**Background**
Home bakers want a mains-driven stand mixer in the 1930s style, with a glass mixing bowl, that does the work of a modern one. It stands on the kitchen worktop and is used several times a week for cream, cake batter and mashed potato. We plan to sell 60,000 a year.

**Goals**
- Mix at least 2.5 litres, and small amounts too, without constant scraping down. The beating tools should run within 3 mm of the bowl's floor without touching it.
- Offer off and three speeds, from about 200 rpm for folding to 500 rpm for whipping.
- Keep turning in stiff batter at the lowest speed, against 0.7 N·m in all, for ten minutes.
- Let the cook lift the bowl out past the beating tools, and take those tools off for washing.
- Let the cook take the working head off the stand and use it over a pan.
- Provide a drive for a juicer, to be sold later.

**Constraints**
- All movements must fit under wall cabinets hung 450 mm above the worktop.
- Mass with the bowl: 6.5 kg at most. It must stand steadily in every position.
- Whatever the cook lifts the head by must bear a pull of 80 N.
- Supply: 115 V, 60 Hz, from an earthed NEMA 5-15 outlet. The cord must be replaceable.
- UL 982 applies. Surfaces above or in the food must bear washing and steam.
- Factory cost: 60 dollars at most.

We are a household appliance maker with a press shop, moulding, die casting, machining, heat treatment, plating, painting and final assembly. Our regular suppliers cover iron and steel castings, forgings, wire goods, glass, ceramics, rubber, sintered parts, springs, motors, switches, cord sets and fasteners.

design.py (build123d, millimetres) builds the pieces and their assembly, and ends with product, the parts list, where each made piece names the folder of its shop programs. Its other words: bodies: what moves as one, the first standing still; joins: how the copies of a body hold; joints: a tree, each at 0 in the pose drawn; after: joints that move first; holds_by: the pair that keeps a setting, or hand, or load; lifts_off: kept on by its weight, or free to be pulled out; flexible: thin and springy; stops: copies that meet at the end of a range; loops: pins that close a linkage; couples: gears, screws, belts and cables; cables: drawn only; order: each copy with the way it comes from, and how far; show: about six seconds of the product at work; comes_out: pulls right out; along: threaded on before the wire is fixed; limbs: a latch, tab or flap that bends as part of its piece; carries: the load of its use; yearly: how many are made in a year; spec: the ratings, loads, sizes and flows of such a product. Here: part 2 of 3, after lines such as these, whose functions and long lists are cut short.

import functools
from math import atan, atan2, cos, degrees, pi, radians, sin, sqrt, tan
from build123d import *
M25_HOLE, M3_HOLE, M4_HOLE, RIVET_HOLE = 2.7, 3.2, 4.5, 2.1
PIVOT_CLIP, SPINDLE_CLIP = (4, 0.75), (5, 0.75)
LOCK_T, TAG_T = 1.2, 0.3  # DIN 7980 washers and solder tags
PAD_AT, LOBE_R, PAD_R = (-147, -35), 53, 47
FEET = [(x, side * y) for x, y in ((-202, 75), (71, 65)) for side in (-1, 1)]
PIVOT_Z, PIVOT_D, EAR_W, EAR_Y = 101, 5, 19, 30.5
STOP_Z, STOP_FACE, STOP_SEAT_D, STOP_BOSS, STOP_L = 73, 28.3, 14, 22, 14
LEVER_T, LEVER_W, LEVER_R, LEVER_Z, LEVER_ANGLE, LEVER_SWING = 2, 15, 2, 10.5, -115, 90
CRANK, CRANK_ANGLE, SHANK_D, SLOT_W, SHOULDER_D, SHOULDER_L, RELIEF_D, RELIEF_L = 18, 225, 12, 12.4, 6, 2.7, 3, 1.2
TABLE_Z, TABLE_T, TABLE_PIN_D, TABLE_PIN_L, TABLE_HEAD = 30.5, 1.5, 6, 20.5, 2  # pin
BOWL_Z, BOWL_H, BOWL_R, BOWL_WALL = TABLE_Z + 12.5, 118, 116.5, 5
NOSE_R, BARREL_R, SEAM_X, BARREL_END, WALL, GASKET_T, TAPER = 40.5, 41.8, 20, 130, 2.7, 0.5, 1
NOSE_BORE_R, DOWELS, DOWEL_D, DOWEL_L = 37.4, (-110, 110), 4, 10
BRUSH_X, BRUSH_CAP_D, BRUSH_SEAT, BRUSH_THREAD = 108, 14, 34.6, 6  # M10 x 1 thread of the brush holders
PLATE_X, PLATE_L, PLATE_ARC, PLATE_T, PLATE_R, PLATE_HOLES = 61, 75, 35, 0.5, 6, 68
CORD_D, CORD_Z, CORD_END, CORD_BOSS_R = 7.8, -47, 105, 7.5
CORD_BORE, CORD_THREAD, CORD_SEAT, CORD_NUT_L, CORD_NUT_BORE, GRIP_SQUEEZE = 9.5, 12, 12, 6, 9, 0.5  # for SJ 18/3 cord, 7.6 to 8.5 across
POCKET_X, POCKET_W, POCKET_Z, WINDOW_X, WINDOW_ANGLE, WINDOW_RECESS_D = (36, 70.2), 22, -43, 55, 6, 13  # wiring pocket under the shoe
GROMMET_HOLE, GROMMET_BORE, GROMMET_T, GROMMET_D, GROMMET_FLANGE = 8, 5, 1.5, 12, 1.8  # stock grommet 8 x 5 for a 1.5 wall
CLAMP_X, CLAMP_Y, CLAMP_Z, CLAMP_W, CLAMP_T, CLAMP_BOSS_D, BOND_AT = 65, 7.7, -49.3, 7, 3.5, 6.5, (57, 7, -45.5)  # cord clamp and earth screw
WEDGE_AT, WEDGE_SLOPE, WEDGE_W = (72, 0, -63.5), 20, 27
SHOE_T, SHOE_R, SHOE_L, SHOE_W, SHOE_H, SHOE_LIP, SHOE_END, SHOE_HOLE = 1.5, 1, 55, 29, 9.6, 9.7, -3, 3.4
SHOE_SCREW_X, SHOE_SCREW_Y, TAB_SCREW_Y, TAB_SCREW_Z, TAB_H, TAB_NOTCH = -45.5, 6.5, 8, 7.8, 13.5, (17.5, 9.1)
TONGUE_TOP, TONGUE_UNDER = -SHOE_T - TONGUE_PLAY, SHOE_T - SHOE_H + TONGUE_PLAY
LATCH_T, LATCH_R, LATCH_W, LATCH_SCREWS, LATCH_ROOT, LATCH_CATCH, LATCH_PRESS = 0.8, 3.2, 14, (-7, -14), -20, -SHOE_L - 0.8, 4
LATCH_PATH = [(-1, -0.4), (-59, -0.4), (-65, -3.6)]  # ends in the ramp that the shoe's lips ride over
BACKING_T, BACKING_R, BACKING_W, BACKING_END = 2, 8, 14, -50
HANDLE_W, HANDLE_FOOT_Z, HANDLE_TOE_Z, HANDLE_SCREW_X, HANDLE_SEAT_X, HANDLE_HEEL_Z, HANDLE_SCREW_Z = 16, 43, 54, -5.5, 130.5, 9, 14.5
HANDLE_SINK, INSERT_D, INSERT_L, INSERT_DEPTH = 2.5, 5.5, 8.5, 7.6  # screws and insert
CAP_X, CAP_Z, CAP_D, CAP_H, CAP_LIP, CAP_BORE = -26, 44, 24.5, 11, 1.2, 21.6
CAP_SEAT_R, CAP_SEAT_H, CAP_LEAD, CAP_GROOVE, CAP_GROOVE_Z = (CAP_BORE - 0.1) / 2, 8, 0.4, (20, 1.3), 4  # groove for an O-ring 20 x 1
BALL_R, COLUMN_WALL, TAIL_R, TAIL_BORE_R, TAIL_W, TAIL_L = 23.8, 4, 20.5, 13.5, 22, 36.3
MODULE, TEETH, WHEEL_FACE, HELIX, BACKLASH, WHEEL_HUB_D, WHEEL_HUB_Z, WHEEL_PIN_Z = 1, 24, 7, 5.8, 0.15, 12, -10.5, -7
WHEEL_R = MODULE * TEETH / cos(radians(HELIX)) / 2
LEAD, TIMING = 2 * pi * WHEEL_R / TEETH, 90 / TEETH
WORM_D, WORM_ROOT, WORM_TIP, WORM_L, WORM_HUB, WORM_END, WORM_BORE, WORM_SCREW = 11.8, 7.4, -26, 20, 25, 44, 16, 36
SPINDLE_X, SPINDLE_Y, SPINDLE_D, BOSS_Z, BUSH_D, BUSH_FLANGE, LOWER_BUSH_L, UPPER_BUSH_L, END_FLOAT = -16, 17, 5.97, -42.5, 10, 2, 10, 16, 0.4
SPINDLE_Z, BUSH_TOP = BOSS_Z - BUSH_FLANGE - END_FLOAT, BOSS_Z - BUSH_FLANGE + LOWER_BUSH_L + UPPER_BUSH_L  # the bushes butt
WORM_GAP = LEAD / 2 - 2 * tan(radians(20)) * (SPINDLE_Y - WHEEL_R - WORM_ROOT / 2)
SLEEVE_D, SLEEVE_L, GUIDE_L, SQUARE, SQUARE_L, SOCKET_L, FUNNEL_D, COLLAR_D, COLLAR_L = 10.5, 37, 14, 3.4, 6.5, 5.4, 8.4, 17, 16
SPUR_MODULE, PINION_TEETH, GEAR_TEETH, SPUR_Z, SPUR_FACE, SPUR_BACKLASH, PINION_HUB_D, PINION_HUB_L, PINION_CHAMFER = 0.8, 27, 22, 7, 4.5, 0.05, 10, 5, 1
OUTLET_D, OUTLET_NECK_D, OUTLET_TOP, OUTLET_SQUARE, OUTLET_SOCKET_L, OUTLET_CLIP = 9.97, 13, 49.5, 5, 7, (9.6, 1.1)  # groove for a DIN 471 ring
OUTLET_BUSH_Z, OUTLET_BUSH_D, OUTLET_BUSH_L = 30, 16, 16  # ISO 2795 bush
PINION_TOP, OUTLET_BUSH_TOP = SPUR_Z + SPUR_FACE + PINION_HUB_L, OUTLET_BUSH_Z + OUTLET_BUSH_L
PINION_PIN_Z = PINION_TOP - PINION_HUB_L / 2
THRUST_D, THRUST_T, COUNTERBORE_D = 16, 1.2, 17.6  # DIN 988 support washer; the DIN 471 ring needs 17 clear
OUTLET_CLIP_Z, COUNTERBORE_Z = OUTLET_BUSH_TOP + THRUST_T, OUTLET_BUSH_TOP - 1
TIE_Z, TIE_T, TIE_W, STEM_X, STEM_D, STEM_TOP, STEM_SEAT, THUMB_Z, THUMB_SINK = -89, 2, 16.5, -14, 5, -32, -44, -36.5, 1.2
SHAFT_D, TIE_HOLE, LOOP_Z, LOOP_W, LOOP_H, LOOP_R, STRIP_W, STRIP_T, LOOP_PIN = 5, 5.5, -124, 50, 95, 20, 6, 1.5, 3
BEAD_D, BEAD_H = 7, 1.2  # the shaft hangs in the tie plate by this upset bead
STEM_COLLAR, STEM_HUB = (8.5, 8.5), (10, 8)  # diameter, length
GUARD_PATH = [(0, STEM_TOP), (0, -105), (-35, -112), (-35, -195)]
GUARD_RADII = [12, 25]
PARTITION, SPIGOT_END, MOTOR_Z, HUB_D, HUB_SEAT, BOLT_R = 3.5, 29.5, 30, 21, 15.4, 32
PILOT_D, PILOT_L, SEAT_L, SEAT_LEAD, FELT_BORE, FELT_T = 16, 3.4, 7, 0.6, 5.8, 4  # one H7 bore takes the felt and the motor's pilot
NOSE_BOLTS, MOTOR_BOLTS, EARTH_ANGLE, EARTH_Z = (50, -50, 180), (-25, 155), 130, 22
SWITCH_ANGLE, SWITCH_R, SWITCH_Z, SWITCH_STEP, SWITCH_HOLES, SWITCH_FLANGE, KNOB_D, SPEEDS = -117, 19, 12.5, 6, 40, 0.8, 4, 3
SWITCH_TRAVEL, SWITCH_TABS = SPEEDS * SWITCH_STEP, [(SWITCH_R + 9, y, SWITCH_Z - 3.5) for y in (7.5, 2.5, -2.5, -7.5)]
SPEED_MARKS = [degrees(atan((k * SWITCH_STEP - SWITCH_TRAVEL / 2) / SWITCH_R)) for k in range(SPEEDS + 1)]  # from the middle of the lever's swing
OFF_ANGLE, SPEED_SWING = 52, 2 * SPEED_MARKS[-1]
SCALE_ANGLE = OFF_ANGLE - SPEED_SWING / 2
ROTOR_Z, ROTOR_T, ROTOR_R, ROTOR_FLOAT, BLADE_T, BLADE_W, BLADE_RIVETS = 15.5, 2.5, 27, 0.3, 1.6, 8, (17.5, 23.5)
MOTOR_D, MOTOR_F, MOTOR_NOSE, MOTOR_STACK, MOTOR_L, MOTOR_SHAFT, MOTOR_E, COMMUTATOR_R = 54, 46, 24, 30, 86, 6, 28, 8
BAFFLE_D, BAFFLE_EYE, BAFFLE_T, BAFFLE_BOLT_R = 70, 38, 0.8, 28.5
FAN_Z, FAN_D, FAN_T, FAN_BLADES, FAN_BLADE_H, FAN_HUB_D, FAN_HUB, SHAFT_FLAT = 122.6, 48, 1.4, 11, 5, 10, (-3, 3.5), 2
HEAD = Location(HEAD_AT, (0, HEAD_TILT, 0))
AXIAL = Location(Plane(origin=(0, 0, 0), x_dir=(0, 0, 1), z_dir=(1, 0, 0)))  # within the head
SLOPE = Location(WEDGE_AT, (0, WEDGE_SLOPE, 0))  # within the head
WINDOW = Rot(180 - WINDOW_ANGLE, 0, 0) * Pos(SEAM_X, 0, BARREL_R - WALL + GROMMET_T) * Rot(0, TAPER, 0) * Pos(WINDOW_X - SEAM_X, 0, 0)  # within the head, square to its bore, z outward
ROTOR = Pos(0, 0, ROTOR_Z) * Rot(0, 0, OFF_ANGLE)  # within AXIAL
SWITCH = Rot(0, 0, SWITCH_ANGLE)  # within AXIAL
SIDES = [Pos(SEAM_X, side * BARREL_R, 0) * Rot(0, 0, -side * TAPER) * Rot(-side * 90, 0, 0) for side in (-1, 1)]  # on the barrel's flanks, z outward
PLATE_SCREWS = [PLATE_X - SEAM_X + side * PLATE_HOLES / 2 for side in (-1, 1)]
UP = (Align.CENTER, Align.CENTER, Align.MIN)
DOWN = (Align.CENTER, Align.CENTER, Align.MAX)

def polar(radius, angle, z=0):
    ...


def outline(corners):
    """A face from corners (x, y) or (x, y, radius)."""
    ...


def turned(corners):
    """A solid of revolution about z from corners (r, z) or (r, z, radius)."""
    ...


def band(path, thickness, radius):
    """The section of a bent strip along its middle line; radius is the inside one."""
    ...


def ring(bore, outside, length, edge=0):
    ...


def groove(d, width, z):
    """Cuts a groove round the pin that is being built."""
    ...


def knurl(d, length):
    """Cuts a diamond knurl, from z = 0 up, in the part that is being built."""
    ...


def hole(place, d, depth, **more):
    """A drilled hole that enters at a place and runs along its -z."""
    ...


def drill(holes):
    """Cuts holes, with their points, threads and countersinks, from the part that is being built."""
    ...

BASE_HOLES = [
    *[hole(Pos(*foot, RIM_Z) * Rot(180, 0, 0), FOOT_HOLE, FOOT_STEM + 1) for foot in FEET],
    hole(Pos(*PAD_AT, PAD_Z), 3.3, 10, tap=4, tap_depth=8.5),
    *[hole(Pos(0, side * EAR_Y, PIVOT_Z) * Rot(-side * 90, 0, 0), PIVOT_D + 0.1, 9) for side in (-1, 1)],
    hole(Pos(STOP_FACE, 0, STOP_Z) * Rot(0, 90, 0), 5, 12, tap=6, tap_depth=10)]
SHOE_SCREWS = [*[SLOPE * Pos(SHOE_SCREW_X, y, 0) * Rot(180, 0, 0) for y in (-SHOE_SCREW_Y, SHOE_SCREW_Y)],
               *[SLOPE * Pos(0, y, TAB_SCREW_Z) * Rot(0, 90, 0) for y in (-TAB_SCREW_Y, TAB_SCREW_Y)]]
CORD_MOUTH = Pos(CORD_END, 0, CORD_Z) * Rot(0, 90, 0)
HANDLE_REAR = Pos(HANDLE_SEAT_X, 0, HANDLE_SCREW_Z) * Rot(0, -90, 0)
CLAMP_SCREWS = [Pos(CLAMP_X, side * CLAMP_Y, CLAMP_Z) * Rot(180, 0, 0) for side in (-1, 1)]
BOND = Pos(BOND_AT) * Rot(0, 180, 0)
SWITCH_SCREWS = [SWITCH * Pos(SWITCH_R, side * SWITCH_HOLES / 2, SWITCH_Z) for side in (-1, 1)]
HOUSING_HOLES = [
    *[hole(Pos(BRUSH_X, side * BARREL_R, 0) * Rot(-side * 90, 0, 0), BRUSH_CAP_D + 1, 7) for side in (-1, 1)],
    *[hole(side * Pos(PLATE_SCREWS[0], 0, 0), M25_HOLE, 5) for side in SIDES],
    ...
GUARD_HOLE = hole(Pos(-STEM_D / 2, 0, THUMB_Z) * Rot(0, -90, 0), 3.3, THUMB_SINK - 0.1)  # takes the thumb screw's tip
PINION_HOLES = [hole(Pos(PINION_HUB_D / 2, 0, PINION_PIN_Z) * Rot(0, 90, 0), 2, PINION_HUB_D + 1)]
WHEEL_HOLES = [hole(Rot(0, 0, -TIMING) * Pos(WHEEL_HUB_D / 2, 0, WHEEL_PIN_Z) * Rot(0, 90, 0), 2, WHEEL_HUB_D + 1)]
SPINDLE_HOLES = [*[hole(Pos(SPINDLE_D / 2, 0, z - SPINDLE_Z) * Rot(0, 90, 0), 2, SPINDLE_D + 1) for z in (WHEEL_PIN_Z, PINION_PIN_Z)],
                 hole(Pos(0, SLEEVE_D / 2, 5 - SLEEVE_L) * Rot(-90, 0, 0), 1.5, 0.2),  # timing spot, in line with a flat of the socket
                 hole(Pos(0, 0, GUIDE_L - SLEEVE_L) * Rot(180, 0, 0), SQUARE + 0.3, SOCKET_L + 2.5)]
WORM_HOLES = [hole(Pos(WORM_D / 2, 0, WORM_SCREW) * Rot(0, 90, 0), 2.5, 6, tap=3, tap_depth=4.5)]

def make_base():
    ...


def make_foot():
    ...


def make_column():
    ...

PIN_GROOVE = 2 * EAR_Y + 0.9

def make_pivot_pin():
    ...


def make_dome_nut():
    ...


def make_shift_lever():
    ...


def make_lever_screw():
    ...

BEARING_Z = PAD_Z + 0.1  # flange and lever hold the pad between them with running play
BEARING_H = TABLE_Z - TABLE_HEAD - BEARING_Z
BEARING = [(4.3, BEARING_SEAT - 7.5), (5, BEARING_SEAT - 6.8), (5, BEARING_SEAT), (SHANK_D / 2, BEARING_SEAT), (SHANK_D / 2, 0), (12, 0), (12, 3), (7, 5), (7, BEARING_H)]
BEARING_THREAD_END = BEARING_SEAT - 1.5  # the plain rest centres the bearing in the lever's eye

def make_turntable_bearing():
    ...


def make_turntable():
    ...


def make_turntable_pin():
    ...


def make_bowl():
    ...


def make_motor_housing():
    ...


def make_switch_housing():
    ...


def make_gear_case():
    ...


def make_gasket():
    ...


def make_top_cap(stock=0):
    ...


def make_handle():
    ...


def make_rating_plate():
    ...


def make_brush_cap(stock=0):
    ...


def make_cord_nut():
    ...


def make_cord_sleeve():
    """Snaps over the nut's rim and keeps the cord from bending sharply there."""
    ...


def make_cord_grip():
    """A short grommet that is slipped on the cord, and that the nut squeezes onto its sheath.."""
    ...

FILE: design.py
def make_cord_clamp():
    """Presses the sheath against the pocket's roof.."""
    with BuildPart() as clamp:
        with BuildSketch():
            RectangleRounded(CLAMP_W, POCKET_W - 0.4, 2)
            with GridLocations(0, 2 * CLAMP_Y, 1, 2):
                Circle(M3_HOLE / 2, mode=Mode.SUBTRACT)
        extrude(amount=CLAMP_T, taper=1)
        with BuildSketch():
            with GridLocations(3, 0, 2, 1):
                Rectangle(1.4, CORD_D)
        extrude(amount=-0.6, taper=20)  # ribs that bite
    return clamp.part

SHOE_PATH = [(side * y, z) for side in (-1, 1) for y, z in [(SHOE_LIP, SHOE_T / 2 - SHOE_H), ((SHOE_W - SHOE_T) / 2, SHOE_T / 2 - SHOE_H), ((SHOE_W - SHOE_T) / 2, -SHOE_T / 2)][::-side]]
TAB_PATH = [(SHOE_END, -SHOE_T / 2), (SHOE_T / 2, -SHOE_T / 2), (SHOE_T / 2, TAB_H)]
TAB_W = SHOE_W - 2 * (SHOE_T + SHOE_R)


def make_shoe():
    with BuildPart() as shoe:
        with BuildSketch(Plane.YZ.offset(-SHOE_L)):
            add(band(SHOE_PATH, SHOE_T, SHOE_R))
        extrude(amount=SHOE_L + SHOE_END, dir=(1, 0, 0))
        with BuildSketch(Plane.XZ):
            add(band(TAB_PATH, SHOE_T, SHOE_R))
        extrude(amount=TAB_W / 2, both=True)
        fillet([e for e in shoe.faces().sort_by(Axis.Z)[-1].edges().filter_by(Axis.X)], 2)
        with Locations(Pos(0, 0, TAB_NOTCH[0]) * Rot(0, 90, 0)):
            Cylinder(TAB_NOTCH[1], 6, mode=Mode.SUBTRACT)
        with Locations(*[SLOPE.inverse() * place for place in SHOE_SCREWS]):
            Cylinder(SHOE_HOLE / 2, 2 * SHOE_T + 1, mode=Mode.SUBTRACT)
    return shoe.part


def make_latch():
    """A leaf whose wide head springs up in front of the shoe's lips and walls; a finger presses it down."""
    with BuildPart() as latch:
        with BuildSketch(Plane.XZ):
            add(band(LATCH_PATH, LATCH_T, LATCH_R))
        extrude(amount=SHOE_W / 2, both=True)
        fillet([e for e in latch.edges().filter_by(lambda e: abs(e.length - LATCH_T) < 0.01) if e.center().X < LATCH_PATH[1][0] - 4], 3)
        with BuildSketch():
            for side in (-1, 1):
                add(outline([(LATCH_CATCH, side * LATCH_W / 2, 1.5), (0, side * LATCH_W / 2), (0, side * SHOE_W), (LATCH_CATCH, side * SHOE_W)]))
        extrude(amount=-2 * LATCH_T, mode=Mode.SUBTRACT)
        with Locations(*[(x, 0, 0) for x in LATCH_SCREWS]):
            Cylinder(M3_HOLE / 2, 4, mode=Mode.SUBTRACT)
    return latch.part


BACKING_PATH = [(LATCH_PATH[0][0], -BACKING_T / 2), (LATCH_ROOT, -BACKING_T / 2), (BACKING_END, -BACKING_T / 2 + (BACKING_END - LATCH_ROOT) * tan(radians(LATCH_PRESS)))]


def make_latch_stop():
    """Backs the leaf, so that no thumb can bend it for good.."""
    with BuildPart() as stop:
        with BuildSketch(Plane.XZ):
            add(band(BACKING_PATH, BACKING_T, BACKING_R))
        extrude(amount=BACKING_W / 2, both=True)
        fillet(stop.edges().filter_by(lambda e: abs(e.length - BACKING_T) < 0.01), 2)
        with Locations(*[(x, 0, 0) for x in LATCH_SCREWS]):
            Hole(M3_HOLE / 2)
    return stop.part


# The drive

def make_worm():
    flank, depth = tan(radians(20)), (WORM_D - WORM_ROOT) / 2
    with BuildPart() as gap:
        with BuildSketch(Plane.XZ):
            add(outline([(WORM_ROOT / 2 + r, side * (WORM_GAP / 2 + r * flank)) for r, side in ((0, -1), (depth + 0.3, -1), (depth + 0.3, 1), (0, 1))]))
        sweep(path=Edge.make_helix(LEAD, LEAD, WORM_D / 2), is_frenet=True)
    with BuildPart() as worm:
        r, neck = WORM_D / 2, WORM_ROOT / 2 - 0.1
        add(turned([(0, 0), (r - 1, 0), (r, 1), (r, WORM_L), (neck, WORM_L), (neck, WORM_HUB), (r, WORM_HUB), (r, WORM_END), (0, WORM_END)]))
        for turn in range(-4, 5):
            add(gap.part.moved(Pos(0, 0, SPINDLE_X - WORM_TIP + (turn - 0.5) * LEAD)), mode=Mode.SUBTRACT)
        drill([hole(Pos(0, 0, WORM_END), 5.8, WORM_BORE), hole(Pos(0, 0, WORM_END), MOTOR_SHAFT + 0.02, WORM_BORE - 1), *WORM_HOLES])
    return worm.part


def teeth(module, count, backlash, helix=0):
    """The face of an involute gear, with a tooth on +x."""
    pitch = module * count / cos(radians(helix)) / 2
    base, tip, root = pitch * cos(radians(20)), pitch + module, pitch - 1.25 * module
    involute = lambda r: sqrt(max(r * r / base**2 - 1, 0)) - atan(sqrt(max(r * r / base**2 - 1, 0)))
    half = lambda r: degrees((pi * pitch / count - backlash) / 2 / pitch + involute(pitch) - involute(r))
    radii = [root, (root + pitch) / 2, pitch, (pitch + tip) / 2, tip]
    with BuildSketch() as gear:
        with BuildLine():
            for at in (360 * k / count for k in range(count)):
                up, down = [Spline([polar(r, at + side * half(r)) for r in radii]) for side in (-1, 1)]
                RadiusArc(up @ 1, down @ 1, -tip)
                RadiusArc(down @ 0, polar(root, at + 360 / count - half(root)), -root)
        make_face()
    return gear.face()


def make_worm_wheel():
    twist = degrees(WHEEL_FACE * tan(radians(HELIX)) / WHEEL_R)
    face = Pos(0, 0, -WHEEL_FACE / 2) * Rot(0, 0, -twist / 2) * teeth(MODULE, TEETH, BACKLASH, HELIX)
    with BuildPart() as wheel:
        add(Solid.extrude_linear_with_rotation(face, (0, 0, 0), (0, 0, WHEEL_FACE), twist))
        Cylinder(WHEEL_HUB_D / 2, -WHEEL_HUB_Z, align=DOWN)
        Hole(3)
        drill(WHEEL_HOLES)
    return wheel.part

def make_attachment_pinion():
    face = Pos(0, 0, SPUR_Z) * teeth(SPUR_MODULE, PINION_TEETH, SPUR_BACKLASH)
    with BuildPart() as pinion:
        extrude(face, amount=SPUR_FACE, dir=(0, 0, 1))
        with Locations((0, 0, PINION_TOP)):
            Cylinder(PINION_HUB_D / 2, PINION_HUB_L, align=DOWN)
        chamfer(pinion.faces().sort_by(Axis.Z)[-1].edges(), PINION_CHAMFER)  # clears a screw's rib in the gear case
        Hole(3)
        drill(PINION_HOLES)
    return pinion.part


OUTLET_SHAFT = [(OUTLET_D / 2 - 0.5, OUTLET_TOP), (OUTLET_D / 2, OUTLET_TOP - 0.5), (OUTLET_D / 2, OUTLET_BUSH_Z - END_FLOAT), (OUTLET_NECK_D / 2, OUTLET_BUSH_Z - END_FLOAT), (OUTLET_NECK_D / 2, SPUR_Z + SPUR_FACE)]
OUTLET_HOLE = hole(Pos(0, 0, OUTLET_TOP), OUTLET_SQUARE + 0.1, OUTLET_SOCKET_L + 2.5)

def make_attachment_shaft():
    """Its square socket drives a juicer that stands in place of the cap.."""
    face = Pos(0, 0, SPUR_Z) * teeth(SPUR_MODULE, GEAR_TEETH, SPUR_BACKLASH)
    with BuildPart() as shaft:
        extrude(face, amount=SPUR_FACE, dir=(0, 0, 1))
        add(turned([(0, OUTLET_TOP), *OUTLET_SHAFT, (0, SPUR_Z + SPUR_FACE)]))
        groove(*OUTLET_CLIP, OUTLET_CLIP_Z)
        with Locations((0, 0, OUTLET_TOP)):
            Box(OUTLET_SQUARE, OUTLET_SQUARE, OUTLET_SOCKET_L, align=DOWN, mode=Mode.SUBTRACT)
        drill([OUTLET_HOLE])
    return shaft.part


SPINDLE_TOP, CLIP_Z = PINION_TOP - SPINDLE_Z, BUSH_TOP - SPINDLE_Z


def spindle_profile(stock=0):
    r, sleeve = SPINDLE_D / 2 + stock, SLEEVE_D / 2 + 0.02 + stock
    bore = SHAFT_D / 2 + 0.06
    guide = [(0, GUIDE_L - SLEEVE_L), (bore, GUIDE_L - SLEEVE_L), (bore, FUNNEL_D / 2 - bore - SLEEVE_L), (FUNNEL_D / 2, -SLEEVE_L)]  # finds the beater's shaft and takes its side load
    return [*guide, (sleeve - 0.6, -SLEEVE_L), (sleeve, 0.6 - SLEEVE_L), (sleeve, 0), (r, 0), (r, SPINDLE_TOP - 0.5), (r - 0.5, SPINDLE_TOP), (0, SPINDLE_TOP)]


def make_spindle():
    with BuildPart() as spindle:
        add(turned(spindle_profile()))
        with Locations((0, 0, GUIDE_L - SLEEVE_L)):
            Box(SQUARE + 0.2, SQUARE + 0.2, SOCKET_L, align=UP, mode=Mode.SUBTRACT)
        groove(*SPINDLE_CLIP, CLIP_Z)
        drill(SPINDLE_HOLES)
    return spindle.part


def make_felt_seal():
    """Keeps the grease from the motor and the switch."""
    return ring(FELT_BORE, PILOT_D, FELT_T)


def make_air_baffle():
    """Parts the fan's suction from its delivery."""
    with BuildPart() as baffle:
        add(ring(BAFFLE_EYE, BAFFLE_D, BAFFLE_T))
        with GridLocations(2 * BAFFLE_BOLT_R, 0, 2, 1):
            Hole(M3_HOLE / 2)
    return baffle.part


def make_fan():
    """Radial blades on a disc, pressed on the flat of the motor's rear shaft.."""
    with BuildPart() as fan:
        add(turned([(0, FAN_HUB[0]), (FAN_HUB_D / 2, FAN_HUB[0]), (FAN_HUB_D / 2 + 0.1, 0, 0.5), (FAN_D / 2, 0), (FAN_D / 2, FAN_T), (FAN_HUB_D / 2 + 0.1, FAN_T, 0.5), (FAN_HUB_D / 2, FAN_HUB[1]), (0, FAN_HUB[1])]))
        with BuildSketch():
            with PolarLocations(FAN_D / 2 - 6.2, FAN_BLADES):
                SlotOverall(12, FAN_T)
        extrude(amount=-FAN_BLADE_H, taper=1)
        with BuildSketch():
            Circle(MOTOR_SHAFT / 2 - 0.03)
            split(bisect_by=Plane.YZ.offset(SHAFT_FLAT), keep=Keep.BOTTOM)
        extrude(amount=10, both=True, mode=Mode.SUBTRACT)
    return fan.part


def make_knurled_collar():
    with BuildPart() as collar:
        add(ring(SLEEVE_D, COLLAR_D, COLLAR_L, 0.6))
        knurl(COLLAR_D, COLLAR_L)
    return collar.part


# The beater unit

SQUARE_Z = SPINDLE_Z - SLEEVE_L + GUIDE_L - 0.8 - LOOP_Z
BEAD_Z = TIE_Z + TIE_T - LOOP_Z
BEAD = [(SHAFT_D / 2, BEAD_Z - 0.25), (SHAFT_D / 2 + 0.25, BEAD_Z), (BEAD_D / 2, BEAD_Z), (BEAD_D / 2, BEAD_Z + BEAD_H / 2), (SHAFT_D / 2, BEAD_Z + BEAD_H)]
BEATER_SHAFT = [(0, -2 * STRIP_T), (LOOP_PIN / 2, -2 * STRIP_T), (LOOP_PIN / 2, 0), (SHAFT_D / 2, 0), *BEAD, (SHAFT_D / 2, SQUARE_Z + SQUARE_L - 1.5), (1.3, SQUARE_Z + SQUARE_L), (0, SQUARE_Z + SQUARE_L)]


def make_beater_shaft():
    with BuildPart() as shaft:
        add(turned(BEATER_SHAFT))
        with BuildSketch(Plane.XY.offset(SQUARE_Z)):
            Circle(SHAFT_D)
            Rectangle(SQUARE, SQUARE, mode=Mode.SUBTRACT)
        extrude(amount=SQUARE_L, mode=Mode.SUBTRACT)
    return shaft.part


def beater_loop(inset):
    """A closed ring of strip, butt welded half way down one side, where it bends least."""
    with BuildPart() as loop:
        with BuildSketch(Plane.XZ):
            with Locations((0, -LOOP_H / 2)):
                RectangleRounded(LOOP_W, LOOP_H - 2 * inset, LOOP_R + STRIP_T)
            offset(amount=-STRIP_T, mode=Mode.SUBTRACT)
        extrude(amount=STRIP_W / 2, both=True)
        Cylinder(LOOP_PIN / 2 + 0.05, 8, mode=Mode.SUBTRACT)
    return loop.part


def make_outer_loop():
    return beater_loop(0)


def make_inner_loop():
    return beater_loop(STRIP_T)


TIE_HOLES = [hole(Pos(0, side * SPINDLE_Y, TIE_T), TIE_HOLE, TIE_T + 2, countersink=TIE_HOLE + 0.5) for side in (-1, 1)]  # clearance holes: the spindles guide the shafts


def make_tie_plate():
    with BuildPart() as plate:
        with BuildSketch():
            SlotCenterToCenter(2 * SPINDLE_Y, TIE_W, rotation=90)
            with Locations((STEM_X - SPINDLE_X, 0)):
                Circle(STEM_D / 2 + 0.05, mode=Mode.SUBTRACT)
        extrude(amount=TIE_T)
        drill(TIE_HOLES)
    return plate.part


def make_guard():
    with BuildPart() as guard:
        with BuildLine(Plane.XZ):
            FilletPolyline(*GUARD_PATH, radius=GUARD_RADII)
        with BuildSketch(Plane.XY.offset(STEM_TOP)):
            Circle(STEM_D / 2)
        sweep()
        drill([GUARD_HOLE])
    return guard.part


def make_stem_collar():
    return ring(STEM_D + 0.1, *STEM_COLLAR, 0.4)


def make_stem_hub():
    return ring(STEM_D + 0.1, *STEM_HUB, 0.4)


# The speed switch

def make_switch_rotor():
    """Carries the speed lever, covers the switch, and works its knob by a radial slot.."""
    with BuildPart() as rotor:
        top, bore = MOTOR_Z - ROTOR_Z - ROTOR_FLOAT, HUB_D / 2 + 0.15
        add(turned([(bore + 0.15, 0), (ROTOR_R, 0), (ROTOR_R - 0.1, ROTOR_T), (bore + 2.4, ROTOR_T, 1), (bore + 2.1, top), (bore, top)]))
        with Locations(*[(r, 0) for r in BLADE_RIVETS]):
            Hole(RIVET_HOLE / 2)
        with BuildSketch(Plane.XY.rotated((0, 0, SWITCH_ANGLE - SCALE_ANGLE))):
            with Locations((SWITCH_R + 1, 0)):
                SlotCenterToCenter(3.5, KNOB_D + 0.2)
        extrude(amount=ROTOR_T, mode=Mode.SUBTRACT)
    return rotor.part


THUMB_FOOT, THUMB_R, THUMB_H, THUMB_AT = BARREL_R + 0.7, 7.3, 6, 6.8


def make_speed_lever():
    with BuildPart() as lever:
        with BuildPart() as dome:
            with Locations(Pos(THUMB_FOOT, 0, THUMB_AT) * Rot(0, 90 + TAPER, 0)):
                add(turned([(0, 0), (THUMB_R, 0), (THUMB_R, THUMB_H, 5.8), (0, THUMB_H)]))
            with Locations(*[(THUMB_FOOT - 1.7, y, THUMB_AT) for y in (-1.8, 1.8)]):
                Torus(8, 0.6, rotation=(90, 0, 180), mode=Mode.SUBTRACT)  # grip
        with BuildSketch():
            add(outline([(14.3, -BLADE_W / 2, 2), (THUMB_FOOT + 3, -BLADE_W / 2, 2), (THUMB_FOOT + 3, BLADE_W / 2, 2), (14.3, BLADE_W / 2, 2)]))
            with Locations(*[(r, 0) for r in BLADE_RIVETS]):
                Circle(RIVET_HOLE / 2, mode=Mode.SUBTRACT)
        extrude(amount=BLADE_T)
        loft([Pos(THUMB_FOOT + 1.2, 0, z) * Face(Wire.make_rect(h, w)) for z, h, w in ((-7, 1, 0.8), (0, 2, 5))])  # pointer
    return lever.part


# Bought parts

def make_motor_frame():
    low = -MOTOR_NOSE - MOTOR_STACK
    with BuildPart() as frame:
        Box(MOTOR_F, 16, 4, align=DOWN)
        with GridLocations(MOTOR_F - 4, 0, 2, 1):
            Box(4, 12, MOTOR_L, align=DOWN)
        with Locations((0, 0, -3), (0, 0, -MOTOR_L)):
            Cylinder(8, 6)
        Cylinder(HUB_D / 2 + 2, 4, align=DOWN)
        Cylinder(PILOT_D / 2 - 0.01, PILOT_L, align=UP)
        with BuildSketch():
            SlotCenterToCenter(2 * BOLT_R, 8, rotation=-MOTOR_BOLTS[0])
            with PolarLocations(BOLT_R, 2, -MOTOR_BOLTS[0]):
                Circle(2.1, mode=Mode.SUBTRACT)
        extrude(amount=-4)
        with BuildSketch(Plane.XY.offset(-MOTOR_L)):
            SlotOverall(2 * BAFFLE_BOLT_R + 8, 10)
            Rectangle(6, MOTOR_F)
            with GridLocations(2 * BAFFLE_BOLT_R, 0, 2, 1):
                Circle(1.5, mode=Mode.SUBTRACT)
        extrude(amount=3)
        with BuildSketch(Plane.XY.offset(low)):
            Circle(MOTOR_D / 2)
            Rectangle(MOTOR_F, MOTOR_D, mode=Mode.INTERSECT)
            Circle(14.5, mode=Mode.SUBTRACT)
        extrude(amount=MOTOR_STACK)
        add(make_motor_coils(), mode=Mode.SUBTRACT)
        for side in (-1, 1):  # brush holders
            with Locations(Pos(0, 0, MOTOR_Z - BRUSH_X) * Rot(side * 90, 0, 0)):
                add(turned([(2.6, 10), (6.2, 10), (6.2, BRUSH_SEAT), (5, BRUSH_SEAT), (5, BRUSH_SEAT - BRUSH_THREAD - 1), (2.6, BRUSH_SEAT - BRUSH_THREAD - 1)]))
                Box(5.1, 5.1, 2 * BRUSH_SEAT, mode=Mode.SUBTRACT)
        Hole(MOTOR_SHAFT / 2 + 0.03)
    return frame.part


def make_motor_coils():
    with BuildPart() as coils:
        with BuildSketch(Plane.XY.offset(-MOTOR_NOSE - MOTOR_STACK / 2)):
            Circle(22.5)
            Circle(16.5, mode=Mode.SUBTRACT)
            Rectangle(MOTOR_D, 18, mode=Mode.SUBTRACT)
        extrude(amount=MOTOR_STACK / 2 + 10, both=True)
        with Locations((0, 0, -MOTOR_NOSE - MOTOR_STACK / 2)):
            Box(21, MOTOR_D, MOTOR_STACK, mode=Mode.SUBTRACT)
    return coils.part


def make_motor_rotor():
    with BuildPart() as rotor:
        fan = MOTOR_Z - FAN_Z
        add(turned([(0, fan - FAN_HUB[1]), (MOTOR_SHAFT / 2, fan - FAN_HUB[1]), (MOTOR_SHAFT / 2, MOTOR_E - 3), (0, MOTOR_E - 3)]))
        with Locations((MOTOR_SHAFT / 2 + SHAFT_FLAT, 0, MOTOR_E - 3), (MOTOR_SHAFT / 2 + SHAFT_FLAT, 0, fan - FAN_HUB[0])):
            Box(MOTOR_SHAFT, MOTOR_SHAFT, 14, align=DOWN, mode=Mode.SUBTRACT)
        with Locations((0, 0, -MOTOR_NOSE - MOTOR_STACK / 2)):
            Cylinder(14, MOTOR_STACK)
            Cylinder(12, MOTOR_STACK + 14)
        with Locations((0, 0, MOTOR_Z - BRUSH_X + 1.5)):
            Cylinder(COMMUTATOR_R, 12)
    return rotor.part


def make_carbon_brush():
    with BuildPart() as brush:
        Box(5, 5, 11, align=UP)
        length = BRUSH_SEAT - BRUSH_THREAD - COMMUTATOR_R
        Cylinder(2.2, length, align=UP)  # the spring
        with Locations((0, 0, length)):
            Box(6.5, 6.5, 0.6, align=DOWN)
    return brush.part


def make_flanged_bush():
    return turned([(3, BUSH_FLANGE - LOWER_BUSH_L), (BUSH_D / 2, BUSH_FLANGE - LOWER_BUSH_L), (BUSH_D / 2, 0), (7, 0), (7, BUSH_FLANGE), (3, BUSH_FLANGE)])


def make_handle_insert():
    return turned([(0, -INSERT_L), (INSERT_D / 2, -INSERT_L), (INSERT_D / 2, 0), (2, 0), (2, -INSERT_DEPTH), (0, -INSERT_DEPTH)])


def make_speed_switch():
    with BuildPart() as switch:
        with Locations((SWITCH_R, 0, SWITCH_Z + SWITCH_FLANGE)):
            Box(11, 30, 8.3, align=DOWN)
        with BuildSketch(Plane.XY.offset(SWITCH_Z)):
            with Locations((SWITCH_R, 0)):
                SlotOverall(SWITCH_HOLES + 8, 8, rotation=90)
                with GridLocations(0, SWITCH_HOLES, 1, 2):
                    Circle(M3_HOLE / 2, mode=Mode.SUBTRACT)
        extrude(amount=SWITCH_FLANGE)
        with Locations((SWITCH_R, 0, SWITCH_Z + SWITCH_FLANGE)):
            Box(KNOB_D + 0.1, SWITCH_TRAVEL + KNOB_D, 3, align=DOWN, mode=Mode.SUBTRACT)
        with Locations((SWITCH_R, 0, SWITCH_Z - 1)):
            Box(6.1, SWITCH_TRAVEL + 8, 2.1, mode=Mode.SUBTRACT)
        with Locations(*SWITCH_TABS):
            Box(4, 2.8, 0.5, align=(Align.MAX, Align.CENTER, Align.CENTER))
    return switch.part


def make_switch_slider():
    with BuildPart() as slider:
        Box(6, 8, 2)
        Cylinder(KNOB_D / 2, ROTOR_Z + ROTOR_T - SWITCH_Z + 1, align=UP)
    return slider.part


def make_wire_connector():
    return turned([(3.2, 0), (4, 0), (3.7, 5), (2.7, 14, 1), (0, 14), (0, 11), (1.2, 11)])


def make_grommet():
    """Keeps the three leads off the housing's metal."""
    bore, waist, rim, low = GROMMET_BORE / 2, GROMMET_HOLE / 2, GROMMET_D / 2, -GROMMET_T - GROMMET_FLANGE
    return turned([(bore, GROMMET_FLANGE, 0.4), (rim, GROMMET_FLANGE, 0.7), (rim, 0, 0.7), (waist, 0), (waist, -GROMMET_T), (rim, -GROMMET_T, 0.7), (rim, low, 0.7), (bore, low, 0.4)])


def make_circlip():
    """DIN 471 10 x 1."""
    with BuildPart() as clip:
        with BuildSketch():
            with Locations((0, 0.35)):
                Circle(6.25)
            with Locations((0, -5.2)):
                RectangleRounded(8, 4.4, 1)
            Circle(OUTLET_CLIP[0] / 2, mode=Mode.SUBTRACT)
            Rectangle(2.4, 10, align=(Align.CENTER, Align.MAX), mode=Mode.SUBTRACT)
            with Locations((-2.6, -6), (2.6, -6)):
                Circle(0.75, mode=Mode.SUBTRACT)
        extrude(amount=1)
    return clip.part


def screw(d, length, head, height, crown):
    with BuildPart() as part:
        add(turned([(0, -length), (d / 2 - 0.3, -length), (d / 2, 0.3 - length), (d / 2, 0), (head / 2, 0), (head / 2, height, crown), (0, height)]))
        with BuildSketch(Plane.XY.offset(height)):
            RegularPolygon(0.33 * d, 6, major_radius=False)
        extrude(amount=-0.6 * height, mode=Mode.SUBTRACT)
    return part.part


def set_screw(d, length):
    with BuildPart() as part:
        add(turned([(0, -length), (0.4 * d, -length), (d / 2, 0.1 * d - length), (d / 2, 0), (0, 0)]))
        with BuildSketch():
            RegularPolygon(d / 4, 6, major_radius=False)
        extrude(amount=-0.4 * length, mode=Mode.SUBTRACT)
    return part.part


def rivet(grip):
    return turned([(0, -grip - 1.2), (1.75, -grip - 1.2, 1.1), (1.75, -grip), (1, -grip), (1, 0), (1.75, 0), (1.75, 1.2, 1.1), (0, 1.2)])


def e_clip(bore, outside, thickness):
    with BuildPart() as clip:
        add(ring(bore, outside, thickness))
        Box(outside, 0.8 * bore, 3, align=(Align.MAX, Align.CENTER, Align.CENTER), mode=Mode.SUBTRACT)
    return clip.part


def make_bearing_nut():
    with BuildPart() as nut:
        with BuildSketch():
            RegularPolygon(8, 6, major_radius=False)
            Circle(5, mode=Mode.SUBTRACT)
        extrude(amount=5)
    return nut.part


def make_thumb_screw():
    with BuildPart() as part:
        Cylinder(6, 2.5, align=UP)
        with PolarLocations(6, 34):
            Box(0.6, 0.6, 6, rotation=(0, 0, 45), mode=Mode.SUBTRACT)
        Cylinder(1.5, 16, align=DOWN)
    return part.part


def make_earth_tag():
    with BuildPart() as tag:
        with BuildSketch():
            Circle(3.5)
            SlotCenterPoint((6, 0), (12.25, 0), 3.5)
            Circle(2.15, mode=Mode.SUBTRACT)
        extrude(amount=TAG_T)
    return tag.part


def make_plug():
    """NEMA 5-15P: blades 6.35 x 1.52 on 12.7 centres, earth pin 4.75."""
    with BuildPart() as plug:
        for z, w, d in ((0, 26, 27), (5, 26, 27), (26, 15, 13), (46, 10, 10)):
            with BuildSketch(Plane.XY.offset(z)):
                RectangleRounded(w, d, 0.3 * w)
        loft(ruled=True)
        with Locations((-6.35, 5.2), (6.35, 5.2)):
            Box(1.52, 6.35, 17.5, align=DOWN)
        with Locations((0, -6.7)):
            Cylinder(4.75 / 2, 20.6, align=DOWN)
    return plug.part


# Places
AXIS = HEAD * AXIAL
LEVER = Pos(*PAD_AT, LEVER_Z) * Rot(0, 0, LEVER_ANGLE)
TABLE = Pos(*PAD_AT) * Pos(polar(CRANK, LEVER_ANGLE + CRANK_ANGLE))
BEATERS = [HEAD * Pos(SPINDLE_X, side * SPINDLE_Y, 0) * Rot(0, 0, phase) for side, phase in ((-1, 0), (1, -45))]  # each wheel's pin points out of the gear case's mouth
BUSHES = [HEAD * Pos(SPINDLE_X, side * SPINDLE_Y, 0) for side in (-1, 1)]
BRUSHES = [HEAD * Pos(BRUSH_X, 0, 0) * Rot(-side * 90, 0, 0) for side in (-1, 1)]
MOTOR = AXIS * Pos(0, 0, MOTOR_Z) * Rot(180, 0, 0)
WORM = AXIS * Pos(0, 0, WORM_TIP)
STEM = HEAD * Pos(STEM_X, 0, 0)
PIN = Pos(0, -EAR_Y - 0.1, PIVOT_Z) * Rot(90, 0, 0)
LATCH = HEAD * SLOPE * Pos(0, 0, TONGUE_UNDER)
EARTH = AXIS * Rot(0, 0, EARTH_ANGLE) * Pos(BOLT_R, 0, EARTH_Z) * Rot(0, 0, 180)
NOSE_SEATS = [AXIS * Pos(polar(BOLT_R, a, PARTITION)) for a in NOSE_BOLTS]
MOTOR_SEATS = [AXIS * Pos(polar(BOLT_R, a, MOTOR_Z + 4)) for a in MOTOR_BOLTS]
BOND_TAGS = [HEAD * BOND * Pos(0, 0, k * TAG_T) for k in (0, 1)]
EARTH_SEATS = [place * Pos(0, 0, TAG_T) for place in (EARTH, BOND_TAGS[1])]
SPLICES = [HEAD * Pos(52, -6.7, -51) * Rot(0, WEDGE_SLOPE - 90, 0), HEAD * Pos(51.5, 1.2, -47.6) * Rot(0, -90, 0)]
KNOB = AXIS * SWITCH * Pos(SWITCH_R, SWITCH_TRAVEL / 2, SWITCH_Z - 1)
BAFFLE = AXIS * Pos(0, 0, MOTOR_Z + MOTOR_L)
MESH_ANGLE = degrees(atan2(SPINDLE_Y, CAP_X - SPINDLE_X))
ATTACHMENT = HEAD * Pos(CAP_X, 0, 0) * Rot(0, 0, MESH_ANGLE + 180 + (MESH_ANGLE * PINION_TEETH + 180) / GEAR_TEETH)

PLUG = Pos(190, -190, 13.5) * Rot(0, -90, 0) * Rot(0, 0, 90)
FLIP = Rot(180, 0, 0)

if __name__ == "__main__":
    foot, wheel, spindle, collar, shaft = make_foot(), make_worm_wheel(), make_spindle(), make_knurled_collar(), make_beater_shaft()
    outer_loop, inner_loop, brush_cap = make_outer_loop(), make_inner_loop(), make_brush_cap()
    m25, m3, m4 = screw(2.5, 8, 4.7, 1.4, 1.2), screw(3, 6, 5.7, 1.65, 1.4), screw(4, 12, 7, 4, 0.4)
    assembly = Compound(children=[
        Location() * make_base(),  # Base-1

        *[Pos(*at) * foot for at in FEET],  # Foot
        Pos(0, 0, PIVOT_Z) * make_column(),  # Column-1
        PIN * make_pivot_pin(),  # Pivot pin-1
        PIN * Pos(0, 0, -PIN_GROOVE - 0.7) * Rot(0, 0, -90) * e_clip(4, 9, 0.7),  # Pivot clip-1
        Pos(TAIL_R + STOP_L, 0, STOP_Z) * Rot(0, 90, 0) * set_screw(6, STOP_L),  # Stop screw-1
        Pos(STOP_FACE, 0, STOP_Z) * Rot(0, 90, 0) * make_dome_nut(),  # Dome nut-1
        LATCH * make_latch(),  # Latch-1
        LATCH * Pos(0, 0, -LATCH_T) * make_latch_stop(),  # Latch stop-1
        *[LATCH * Pos(x, 0, -LATCH_T - BACKING_T) * FLIP * screw(3, 8, 5.7, 1.65, 1.4) for x in LATCH_SCREWS],  # Latch screw
        LEVER * make_shift_lever(),  # Shift lever-1
        LEVER * Pos(0, 0, LEVER_T) * FLIP * make_lever_screw(),  # Lever screw-1
        LEVER * Pos(0, 0, -0.6) * ring(6.4, 12, 0.5),  # Lever spring-1
        TABLE * Pos(0, 0, BEARING_Z) * make_turntable_bearing(),  # Turntable bearing-1
        TABLE * Pos(0, 0, LEVER_Z - 5) * make_bearing_nut(),  # Bearing nut-1
        TABLE * Pos(0, 0, TABLE_Z) * make_turntable(),  # Turntable-1
        TABLE * Pos(0, 0, BEARING_Z + BEARING_H) * make_turntable_pin(),  # Turntable pin-1
        TABLE * Pos(0, 0, BOWL_Z) * make_bowl(),  # Bowl-1
        HEAD * make_motor_housing(),  # Motor housing-1
        AXIS * make_switch_housing(),  # Switch housing-1
        AXIS * make_gasket(),  # Gasket-1
        HEAD * make_gear_case(),  # Gear case-1
        *[AXIS * Pos(polar(BOLT_R, a, PARTITION - DOWEL_L)) * turned([(0, 0), (DOWEL_D / 2, 0, 0.3), (DOWEL_D / 2, DOWEL_L, 0.3), (0, DOWEL_L)]) for a in DOWELS],  # Dowel
        *[place * Pos(0, 0, LOCK_T) * m4 for place in NOSE_SEATS],  # Gear case screw
        *[place * ring(4.1, 7, LOCK_T) for place in (*NOSE_SEATS, *MOTOR_SEATS, *EARTH_SEATS)],  # Lock washer
        HEAD * Pos(CAP_X, 0, CAP_Z) * make_top_cap(),  # Top cap-1
        HEAD * Pos(CAP_X, 0, CAP_Z + CAP_GROOVE_Z + CAP_GROOVE[1] / 2) * Torus(CAP_GROOVE[0] / 2 + 0.5, 0.5),  # Cap seal-1
        HEAD * make_handle(),  # Handle-1
        HEAD * Pos(HANDLE_SCREW_X, 0, HANDLE_TOE_Z - HANDLE_SINK) * screw(4, 16, 7.6, 2.2, 1.9),  # Handle front screw-1
        HEAD * HANDLE_REAR * make_handle_insert(),  # Handle insert-1
        HEAD * HANDLE_REAR * Pos(0, 0, 3.5) * screw(4, 10, 7.6, 2.2, 1.9),  # Handle rear screw-1
        HEAD * SIDES[0] * Pos(PLATE_X - SEAM_X, 0, 0) * make_rating_plate(),  # Rating plate-1
        *[HEAD * side * Pos(PLATE_SCREWS[0], 0, z) * m25 for side, z in zip(SIDES, (PLATE_T, 0))],  # Housing screw
        HEAD * SIDES[0] * Pos(PLATE_SCREWS[1], 0, PLATE_T) * screw(2.5, 4, 4.7, 1.4, 1.2),  # Plate screw-1
        *[place * Pos(0, 0, BRUSH_SEAT) * brush_cap for place in BRUSHES],  # Brush cap
        *[place * Pos(0, 0, COMMUTATOR_R) * make_carbon_brush() for place in BRUSHES],  # Carbon brush
        HEAD * CORD_MOUTH * make_cord_nut(),  # Cord nut-1
        HEAD * CORD_MOUTH * make_cord_sleeve(),  # Cord sleeve-1
        HEAD * CORD_MOUTH * make_cord_grip(),  # Cord grip-1
        HEAD * Pos(CLAMP_X, 0, CLAMP_Z) * FLIP * make_cord_clamp(),  # Cord clamp-1
        *[HEAD * place * Pos(0, 0, CLAMP_T) * screw(3, 10, 5.7, 1.65, 1.4) for place in CLAMP_SCREWS],  # Clamp screw
        *[place * make_wire_connector() for place in SPLICES],  # Wire connector
        HEAD * WINDOW * make_grommet(),  # Lead grommet-1
        HEAD * SLOPE * make_shoe(),  # Shoe-1
        *[HEAD * place * Pos(0, 0, SHOE_T) * m3 for place in SHOE_SCREWS],  # Shoe screw
        MOTOR * make_motor_frame(),  # Motor frame-1
        MOTOR * make_motor_coils(),  # Motor coils-1
        MOTOR * make_motor_rotor(),  # Motor rotor-1
        *[place * Pos(0, 0, LOCK_T) * m4 for place in MOTOR_SEATS],  # Motor screw
        MOTOR * Pos(0, 0, SEAT_L - FELT_T) * make_felt_seal(),  # Felt seal-1
        BAFFLE * make_air_baffle(),  # Air baffle-1
        *[BAFFLE * Pos(side * BAFFLE_BOLT_R, 0, BAFFLE_T) * screw(3, 5, 5.7, 1.65, 1.4) for side in (-1, 1)],  # Baffle screw
        AXIS * Pos(0, 0, FAN_Z) * make_fan(),  # Fan-1
        WORM * make_worm(),  # Worm-1
        WORM * Pos(MOTOR_SHAFT / 2 + 3, 0, WORM_SCREW) * Rot(0, 90, 0) * set_screw(3, 4),  # Worm screw-1
        *[place * Rot(0, 0, TIMING) * wheel for place in BEATERS],  # Worm wheel
        *[place * Pos(-5, 0, z) * Rot(0, 90, 0) * ring(1.2, 2, 10, 0.2) for place, z in zip(BEATERS * 2, (WHEEL_PIN_Z, WHEEL_PIN_Z, PINION_PIN_Z))],  # Wheel pin
        BEATERS[0] * make_attachment_pinion(),  # Attachment pinion-1
        ATTACHMENT * make_attachment_shaft(),  # Attachment shaft-1
        ATTACHMENT * Pos(0, 0, OUTLET_BUSH_Z) * ring(10, OUTLET_BUSH_D, OUTLET_BUSH_L, 0.3),  # Attachment bush-1
        ATTACHMENT * Pos(0, 0, OUTLET_BUSH_TOP) * ring(10.06, THRUST_D, THRUST_T),  # Thrust washer-1
        ATTACHMENT * Pos(0, 0, OUTLET_CLIP_Z) * make_circlip(),  # Attachment clip-1
        *[place * Pos(0, 0, SPINDLE_Z) * spindle for place in BEATERS],  # Spindle
        *[place * Pos(0, 0, SPINDLE_Z - COLLAR_L) * collar for place in BEATERS],  # Knurled collar
        *[place * Pos(0, 0, BUSH_TOP) * e_clip(5, 11, 0.7) for place in BUSHES],  # Spindle clip
        *[place * Pos(0, 0, BUSH_TOP - UPPER_BUSH_L) * ring(6, BUSH_D, UPPER_BUSH_L, 0.3) for place in BUSHES],  # Upper bush
        *[place * Pos(0, 0, BOSS_Z) * FLIP * make_flanged_bush() for place in BUSHES],  # Lower bush
        *[place * Pos(0, 0, LOOP_Z) * shaft for place in BEATERS],  # Beater shaft
        *[place * Pos(0, 0, LOOP_Z) * outer_loop for place in BEATERS],  # Outer loop
        *[place * Pos(0, 0, LOOP_Z) * Rot(0, 0, 90) * inner_loop for place in BEATERS],  # Inner loop
        HEAD * Pos(SPINDLE_X, 0, TIE_Z) * make_tie_plate(),  # Tie plate-1
        STEM * make_guard(),  # Guard-1
        STEM * Pos(0, 0, STEM_SEAT - STEM_COLLAR[1]) * make_stem_collar(),  # Stem collar-1
        STEM * Pos(0, 0, TIE_Z + TIE_T) * make_stem_hub(),  # Stem hub-1
        STEM * Pos(THUMB_SINK - STEM_D / 2 - 16, 0, THUMB_Z) * Rot(0, -90, 0) * make_thumb_screw(),  # Thumb screw-1
        AXIS * SWITCH * make_speed_switch(),  # Speed switch-1
        KNOB * make_switch_slider(),  # Switch slider-1
        *[AXIS * place * Pos(0, 0, SWITCH_FLANGE) * m3 for place in SWITCH_SCREWS],  # Switch screw
        AXIS * ROTOR * make_switch_rotor(),  # Switch rotor-1
        AXIS * ROTOR * Pos(0, 0, ROTOR_T) * make_speed_lever(),  # Speed lever-1
        *[AXIS * ROTOR * Pos(r, 0, ROTOR_T + BLADE_T) * rivet(ROTOR_T + BLADE_T) for r in BLADE_RIVETS],  # Lever rivet
        *[place * make_earth_tag() for place in (EARTH, *BOND_TAGS)],  # Earth tag
        *[place * Pos(0, 0, LOCK_T) * screw(4, 8, 7, 4, 0.4) for place in EARTH_SEATS],  # Earth screw
        PLUG * make_plug(),  # Plug-1
    ])


def point(place, *at):
    return tuple((place * Pos(*at)).position)


def way(place, *along):
    return tuple((place * Pos(*along)).position - place.position)


def copies(name, count):
    return [f"{name}-{k + 1}" for k in range(count)]


def made(name, material, finish, **more):
    return {name: {"folder": name.lower().replace(" ", "_"), "material": material, "finish": finish, **more}}


def thread(male, d, pitch, start, end):
    return {"male": male, "d": d, "pitch": pitch, "from": start, "to": end}


def tapped(holes):
    return [thread(False, h["tap"], h.get("pitch", round(h["tap"] - h["d"], 2)), h["at"], tuple(Vector(h["at"]) + Vector(h["along"]) * h["tap_depth"])) for h in holes if "tap" in h]


def wire(d, finish, *through):
    return {"d": d, "finish": finish, "through": [[body, point(place, *at), way(place, *along)] for body, place, at, along in through]}


def put(names, place=None, along=(0, 0, 1), travel=30, **more):
    step = {"put": [names] if isinstance(names, str) else names, **more}
    return step if place is None else {**step, "from": way(place, *along), "travel": travel}


CREAM, STAINLESS, FLOOR = "#dfb48a paint", "stainless steel 304", Location()
MOTOR_NAME = "universal motor 115 V, 120 W, 54 x 30 stator, double shaft 6 on sealed ball bearings, two-eared flange with pilot 16 h7, three field taps, with leads, suppressor and thermal cut-out"
SWITCH_NAME = "enclosed appliance slide switch 1P4T, off and three speeds, 6 A 250 V AC, motor rated, ball detent with snap into each position, 6 mm a step, 6 N"
BEATER_PARTS = ("Worm wheel", "Wheel pin", "Spindle", "Knurled collar", "Spindle clip", "Beater shaft", "Outer loop", "Inner loop")
CORD_IN = ("head", HEAD, (CLAMP_X - 4, 0, CORD_Z), (-1, 0, 0))
IN_GROMMET = [[("head", HEAD * WINDOW, polar(1.2, a, z), (0, 0, -1)) for z in (GROMMET_FLANGE + 1, -GROMMET_T - GROMMET_FLANGE - 1)] for a in (120, -120, 0)]
SPEED_AT = [a + SPEED_SWING / 2 for a in SPEED_MARKS]

product = {
    "name": "Stand mixer",
    "yearly": 60000,
    "pieces": {
        **made("Base", "cast iron", "#232326 paint", threads=tapped(BASE_HOLES)),
        **made("Foot", "rubber", "#d9b48f rubber"),
        **made("Column", "aluminium A356", "#e6c79c paint"),
        **made("Pivot pin", "cold-heading steel C10C", "nickel"),
        **made("Dome nut", "cold-heading steel C10C", "nickel"),
        **made("Latch", "stainless spring steel 301", "stainless steel", flexible=True),
        **made("Latch stop", "stainless spring steel 301", "stainless steel"),
        **made("Shift lever", "structural steel S355", "nickel"),
        **made("Lever screw", "cold-heading steel C10C", "zinc steel", threads=[thread(True, 4, 0.7, (0, 0, -6), (0, 0, -RELIEF_L))]),
        **made("Turntable bearing", "brass C360", "brass", threads=[thread(True, 10, 1, (0, 0, BEARING[0][1]), (0, 0, BEARING_THREAD_END))]),
        **made("Turntable", STAINLESS, "stainless steel"),
        **made("Turntable pin", STAINLESS, "stainless steel", set=True),
        **made("Motor housing", "aluminium A380", CREAM, threads=tapped(HOUSING_HOLES)),  # this and the next have an earth screw each, on a seat that is masked from the enamel
        **made("Switch housing", "aluminium A380", CREAM),
        **made("Gear case", "aluminium A380", CREAM),
        **made("Gasket", "card", "#4a3020 card"),  # oil-proof gasket paper
        **made("Felt seal", "felt", "grey felt"),
        **made("Top cap", "zinc", "chrome"),
        **made("Handle", "bakelite", "#1c1c1f plastic"),
        **made("Rating plate", "aluminium 5052-H32", "aluminium"),  # printed with the ratings and "Switch off before tipping the head"

        **made("Brush cap", "bakelite", "black plastic", threads=[thread(True, 10, 1, (0, 0, -BRUSH_THREAD), (0, 0, -1.6))]),
        **made("Cord nut", "brass C360", "nickel", threads=[thread(True, CORD_THREAD, 1, (0, 0, -CORD_NUT_L), (0, 0, -1.6))]),
        **made("Cord grip", "rubber EPDM", "black rubber"),
        **made("Cord sleeve", "rubber EPDM", "black rubber", flexible=True),
        **made("Cord clamp", "PA6-GF30 V0", "black plastic"),
        **made("Air baffle", "galvanised steel DX51D", "zinc steel"),

        **made("Fan", "PA6-GF30 V0", "black plastic"),
        **made("Shoe", STAINLESS, "stainless steel"),
        **made("Worm", "steel C45", "steel"),
        **made("Worm wheel", "phenolic laminate", "brown plastic"),
        **made("Attachment pinion", "brass C360", "brass"),
        **made("Attachment shaft", "steel C45", "steel"),
        **made("Spindle", "stainless steel 420", "stainless steel"),
        **made("Knurled collar", "stainless steel 303", "stainless steel"),
        **made("Beater shaft", STAINLESS, "stainless steel"),
        **made("Outer loop", STAINLESS, "stainless steel"),
        **made("Inner loop", STAINLESS, "stainless steel"),
        **made("Tie plate", "nickel silver", "nickel"),
        **made("Guard", STAINLESS, "stainless steel"),
        **made("Stem collar", "stainless steel 303", "grey steel"),
        **made("Stem hub", "stainless steel 303", "stainless steel"),
        **made("Switch rotor", "PBT-GF30 V0", "black plastic"),
        **made("Speed lever", "zinc", "chrome"),
        "Bowl": {"bought": "pressed opal glass mixing bowl 233 x 118, 3 l", "material": "glass", "finish": "#e9ecc6 plastic", "grams": 1280},
        "Motor frame": {"bought": MOTOR_NAME, "material": "steel", "finish": "grey steel", "grams": 330, "threads": [
            thread(False, 10, 1, (0, side * BRUSH_SEAT, MOTOR_Z - BRUSH_X), (0, side * (BRUSH_SEAT - BRUSH_THREAD - 1), MOTOR_Z - BRUSH_X)) for side in (-1, 1)] + [
            thread(False, 3, 0.5, (side * BAFFLE_BOLT_R, 0, -MOTOR_L), (side * BAFFLE_BOLT_R, 0, 3 - MOTOR_L)) for side in (-1, 1)]},
        "Motor coils": {"bought": MOTOR_NAME, "material": "copper", "finish": "copper", "grams": 90},
        "Motor rotor": {"bought": MOTOR_NAME, "material": "steel", "finish": "steel", "grams": 220},
        "Carbon brush": {"bought": "motor carbon brush 5 x 5 x 11, with spring and cap, supplied with the motor", "material": "carbon graphite", "finish": "black", "grams": 1},
        "Plug": {"bought": "moulded three-pin mains plug with a 3 A fuse, NEMA 5-15, on 1.8 m of rubber cord SJ 18/3", "material": "pvc", "finish": "black", "grams": 27},
        "Speed switch": {"bought": SWITCH_NAME, "material": "phenolic", "finish": "black plastic", "grams": 6},
        "Switch slider": {"bought": SWITCH_NAME, "material": "pa66", "finish": "white plastic", "grams": 0.3},
        "Wire connector": {"bought": "twist-on wire connector 8 x 14, for 2 x 18 AWG, 300 V, 105 C", "material": "pp", "finish": "grey plastic", "grams": 0.6},
        "Lead grommet": {"bought": "rubber grommet for an 8 mm hole, 8 x 5, 1.5 mm panel", "material": "rubber", "finish": "black rubber", "grams": 0.5, "flexible": True},
        "Earth tag": {"bought": "solder tag M4, straight", "material": "brass, tinned", "finish": "tinned", "grams": 0.15},
        "Upper bush": {"bought": "sintered bronze bush 6 x 10 x 16", "material": "sintered bronze SINT-A50, oil-soaked", "finish": "bronze", "grams": 5.3},
        "Attachment bush": {"bought": "sintered bronze bush 10 x 16 x 16", "material": "sintered bronze SINT-A50, oil-soaked", "finish": "bronze", "grams": 13},
        "Thrust washer": {"bought": "support washer DIN 988 S 10 x 16 x 1.2, hardened and ground", "material": "spring steel", "finish": "steel", "grams": 1.15},
        "Attachment clip": {"bought": "shaft circlip DIN 471 10 x 1, groove 9.6 x 1.1", "material": "spring steel", "finish": "blackened steel", "grams": 0.4, "flexible": True},
        "Lower bush": {"bought": "flanged sintered bush 6 x 10 x 10, flange 14 x 2", "material": "sintered bronze SINT-A50, oil-soaked", "finish": "bronze", "grams": 4.3},
        "Wheel pin": {"bought": "slotted spring pin ISO 8752 2 x 10, heavy duty, 2.82 kN", "material": "spring steel", "finish": "steel", "grams": 0.15, "flexible": True},
        "Lock washer": {"bought": "spring lock washer M4, DIN 7980, square section, 4.1 x 7 x 1.2", "material": "spring steel", "finish": "zinc steel", "grams": 0.2},
        "Handle insert": {"bought": "blind knurled brass insert for moulding in, M4, 5.5 x 8.5", "material": "brass", "finish": "brass", "grams": 1, "threads": [thread(False, 4, 0.7, (0, 0, 0), (0, 0, -INSERT_DEPTH))]},
        "Thumb screw": {"bought": "knurled thumb screw DIN 653 M3 x 16, low, head 12 x 2.5, with a nylon locking patch", "material": "stainless steel 303", "finish": "stainless steel", "grams": 3, "threads": [thread(True, 3, 0.5, (0, 0, 0), (0, 0, -16))]},
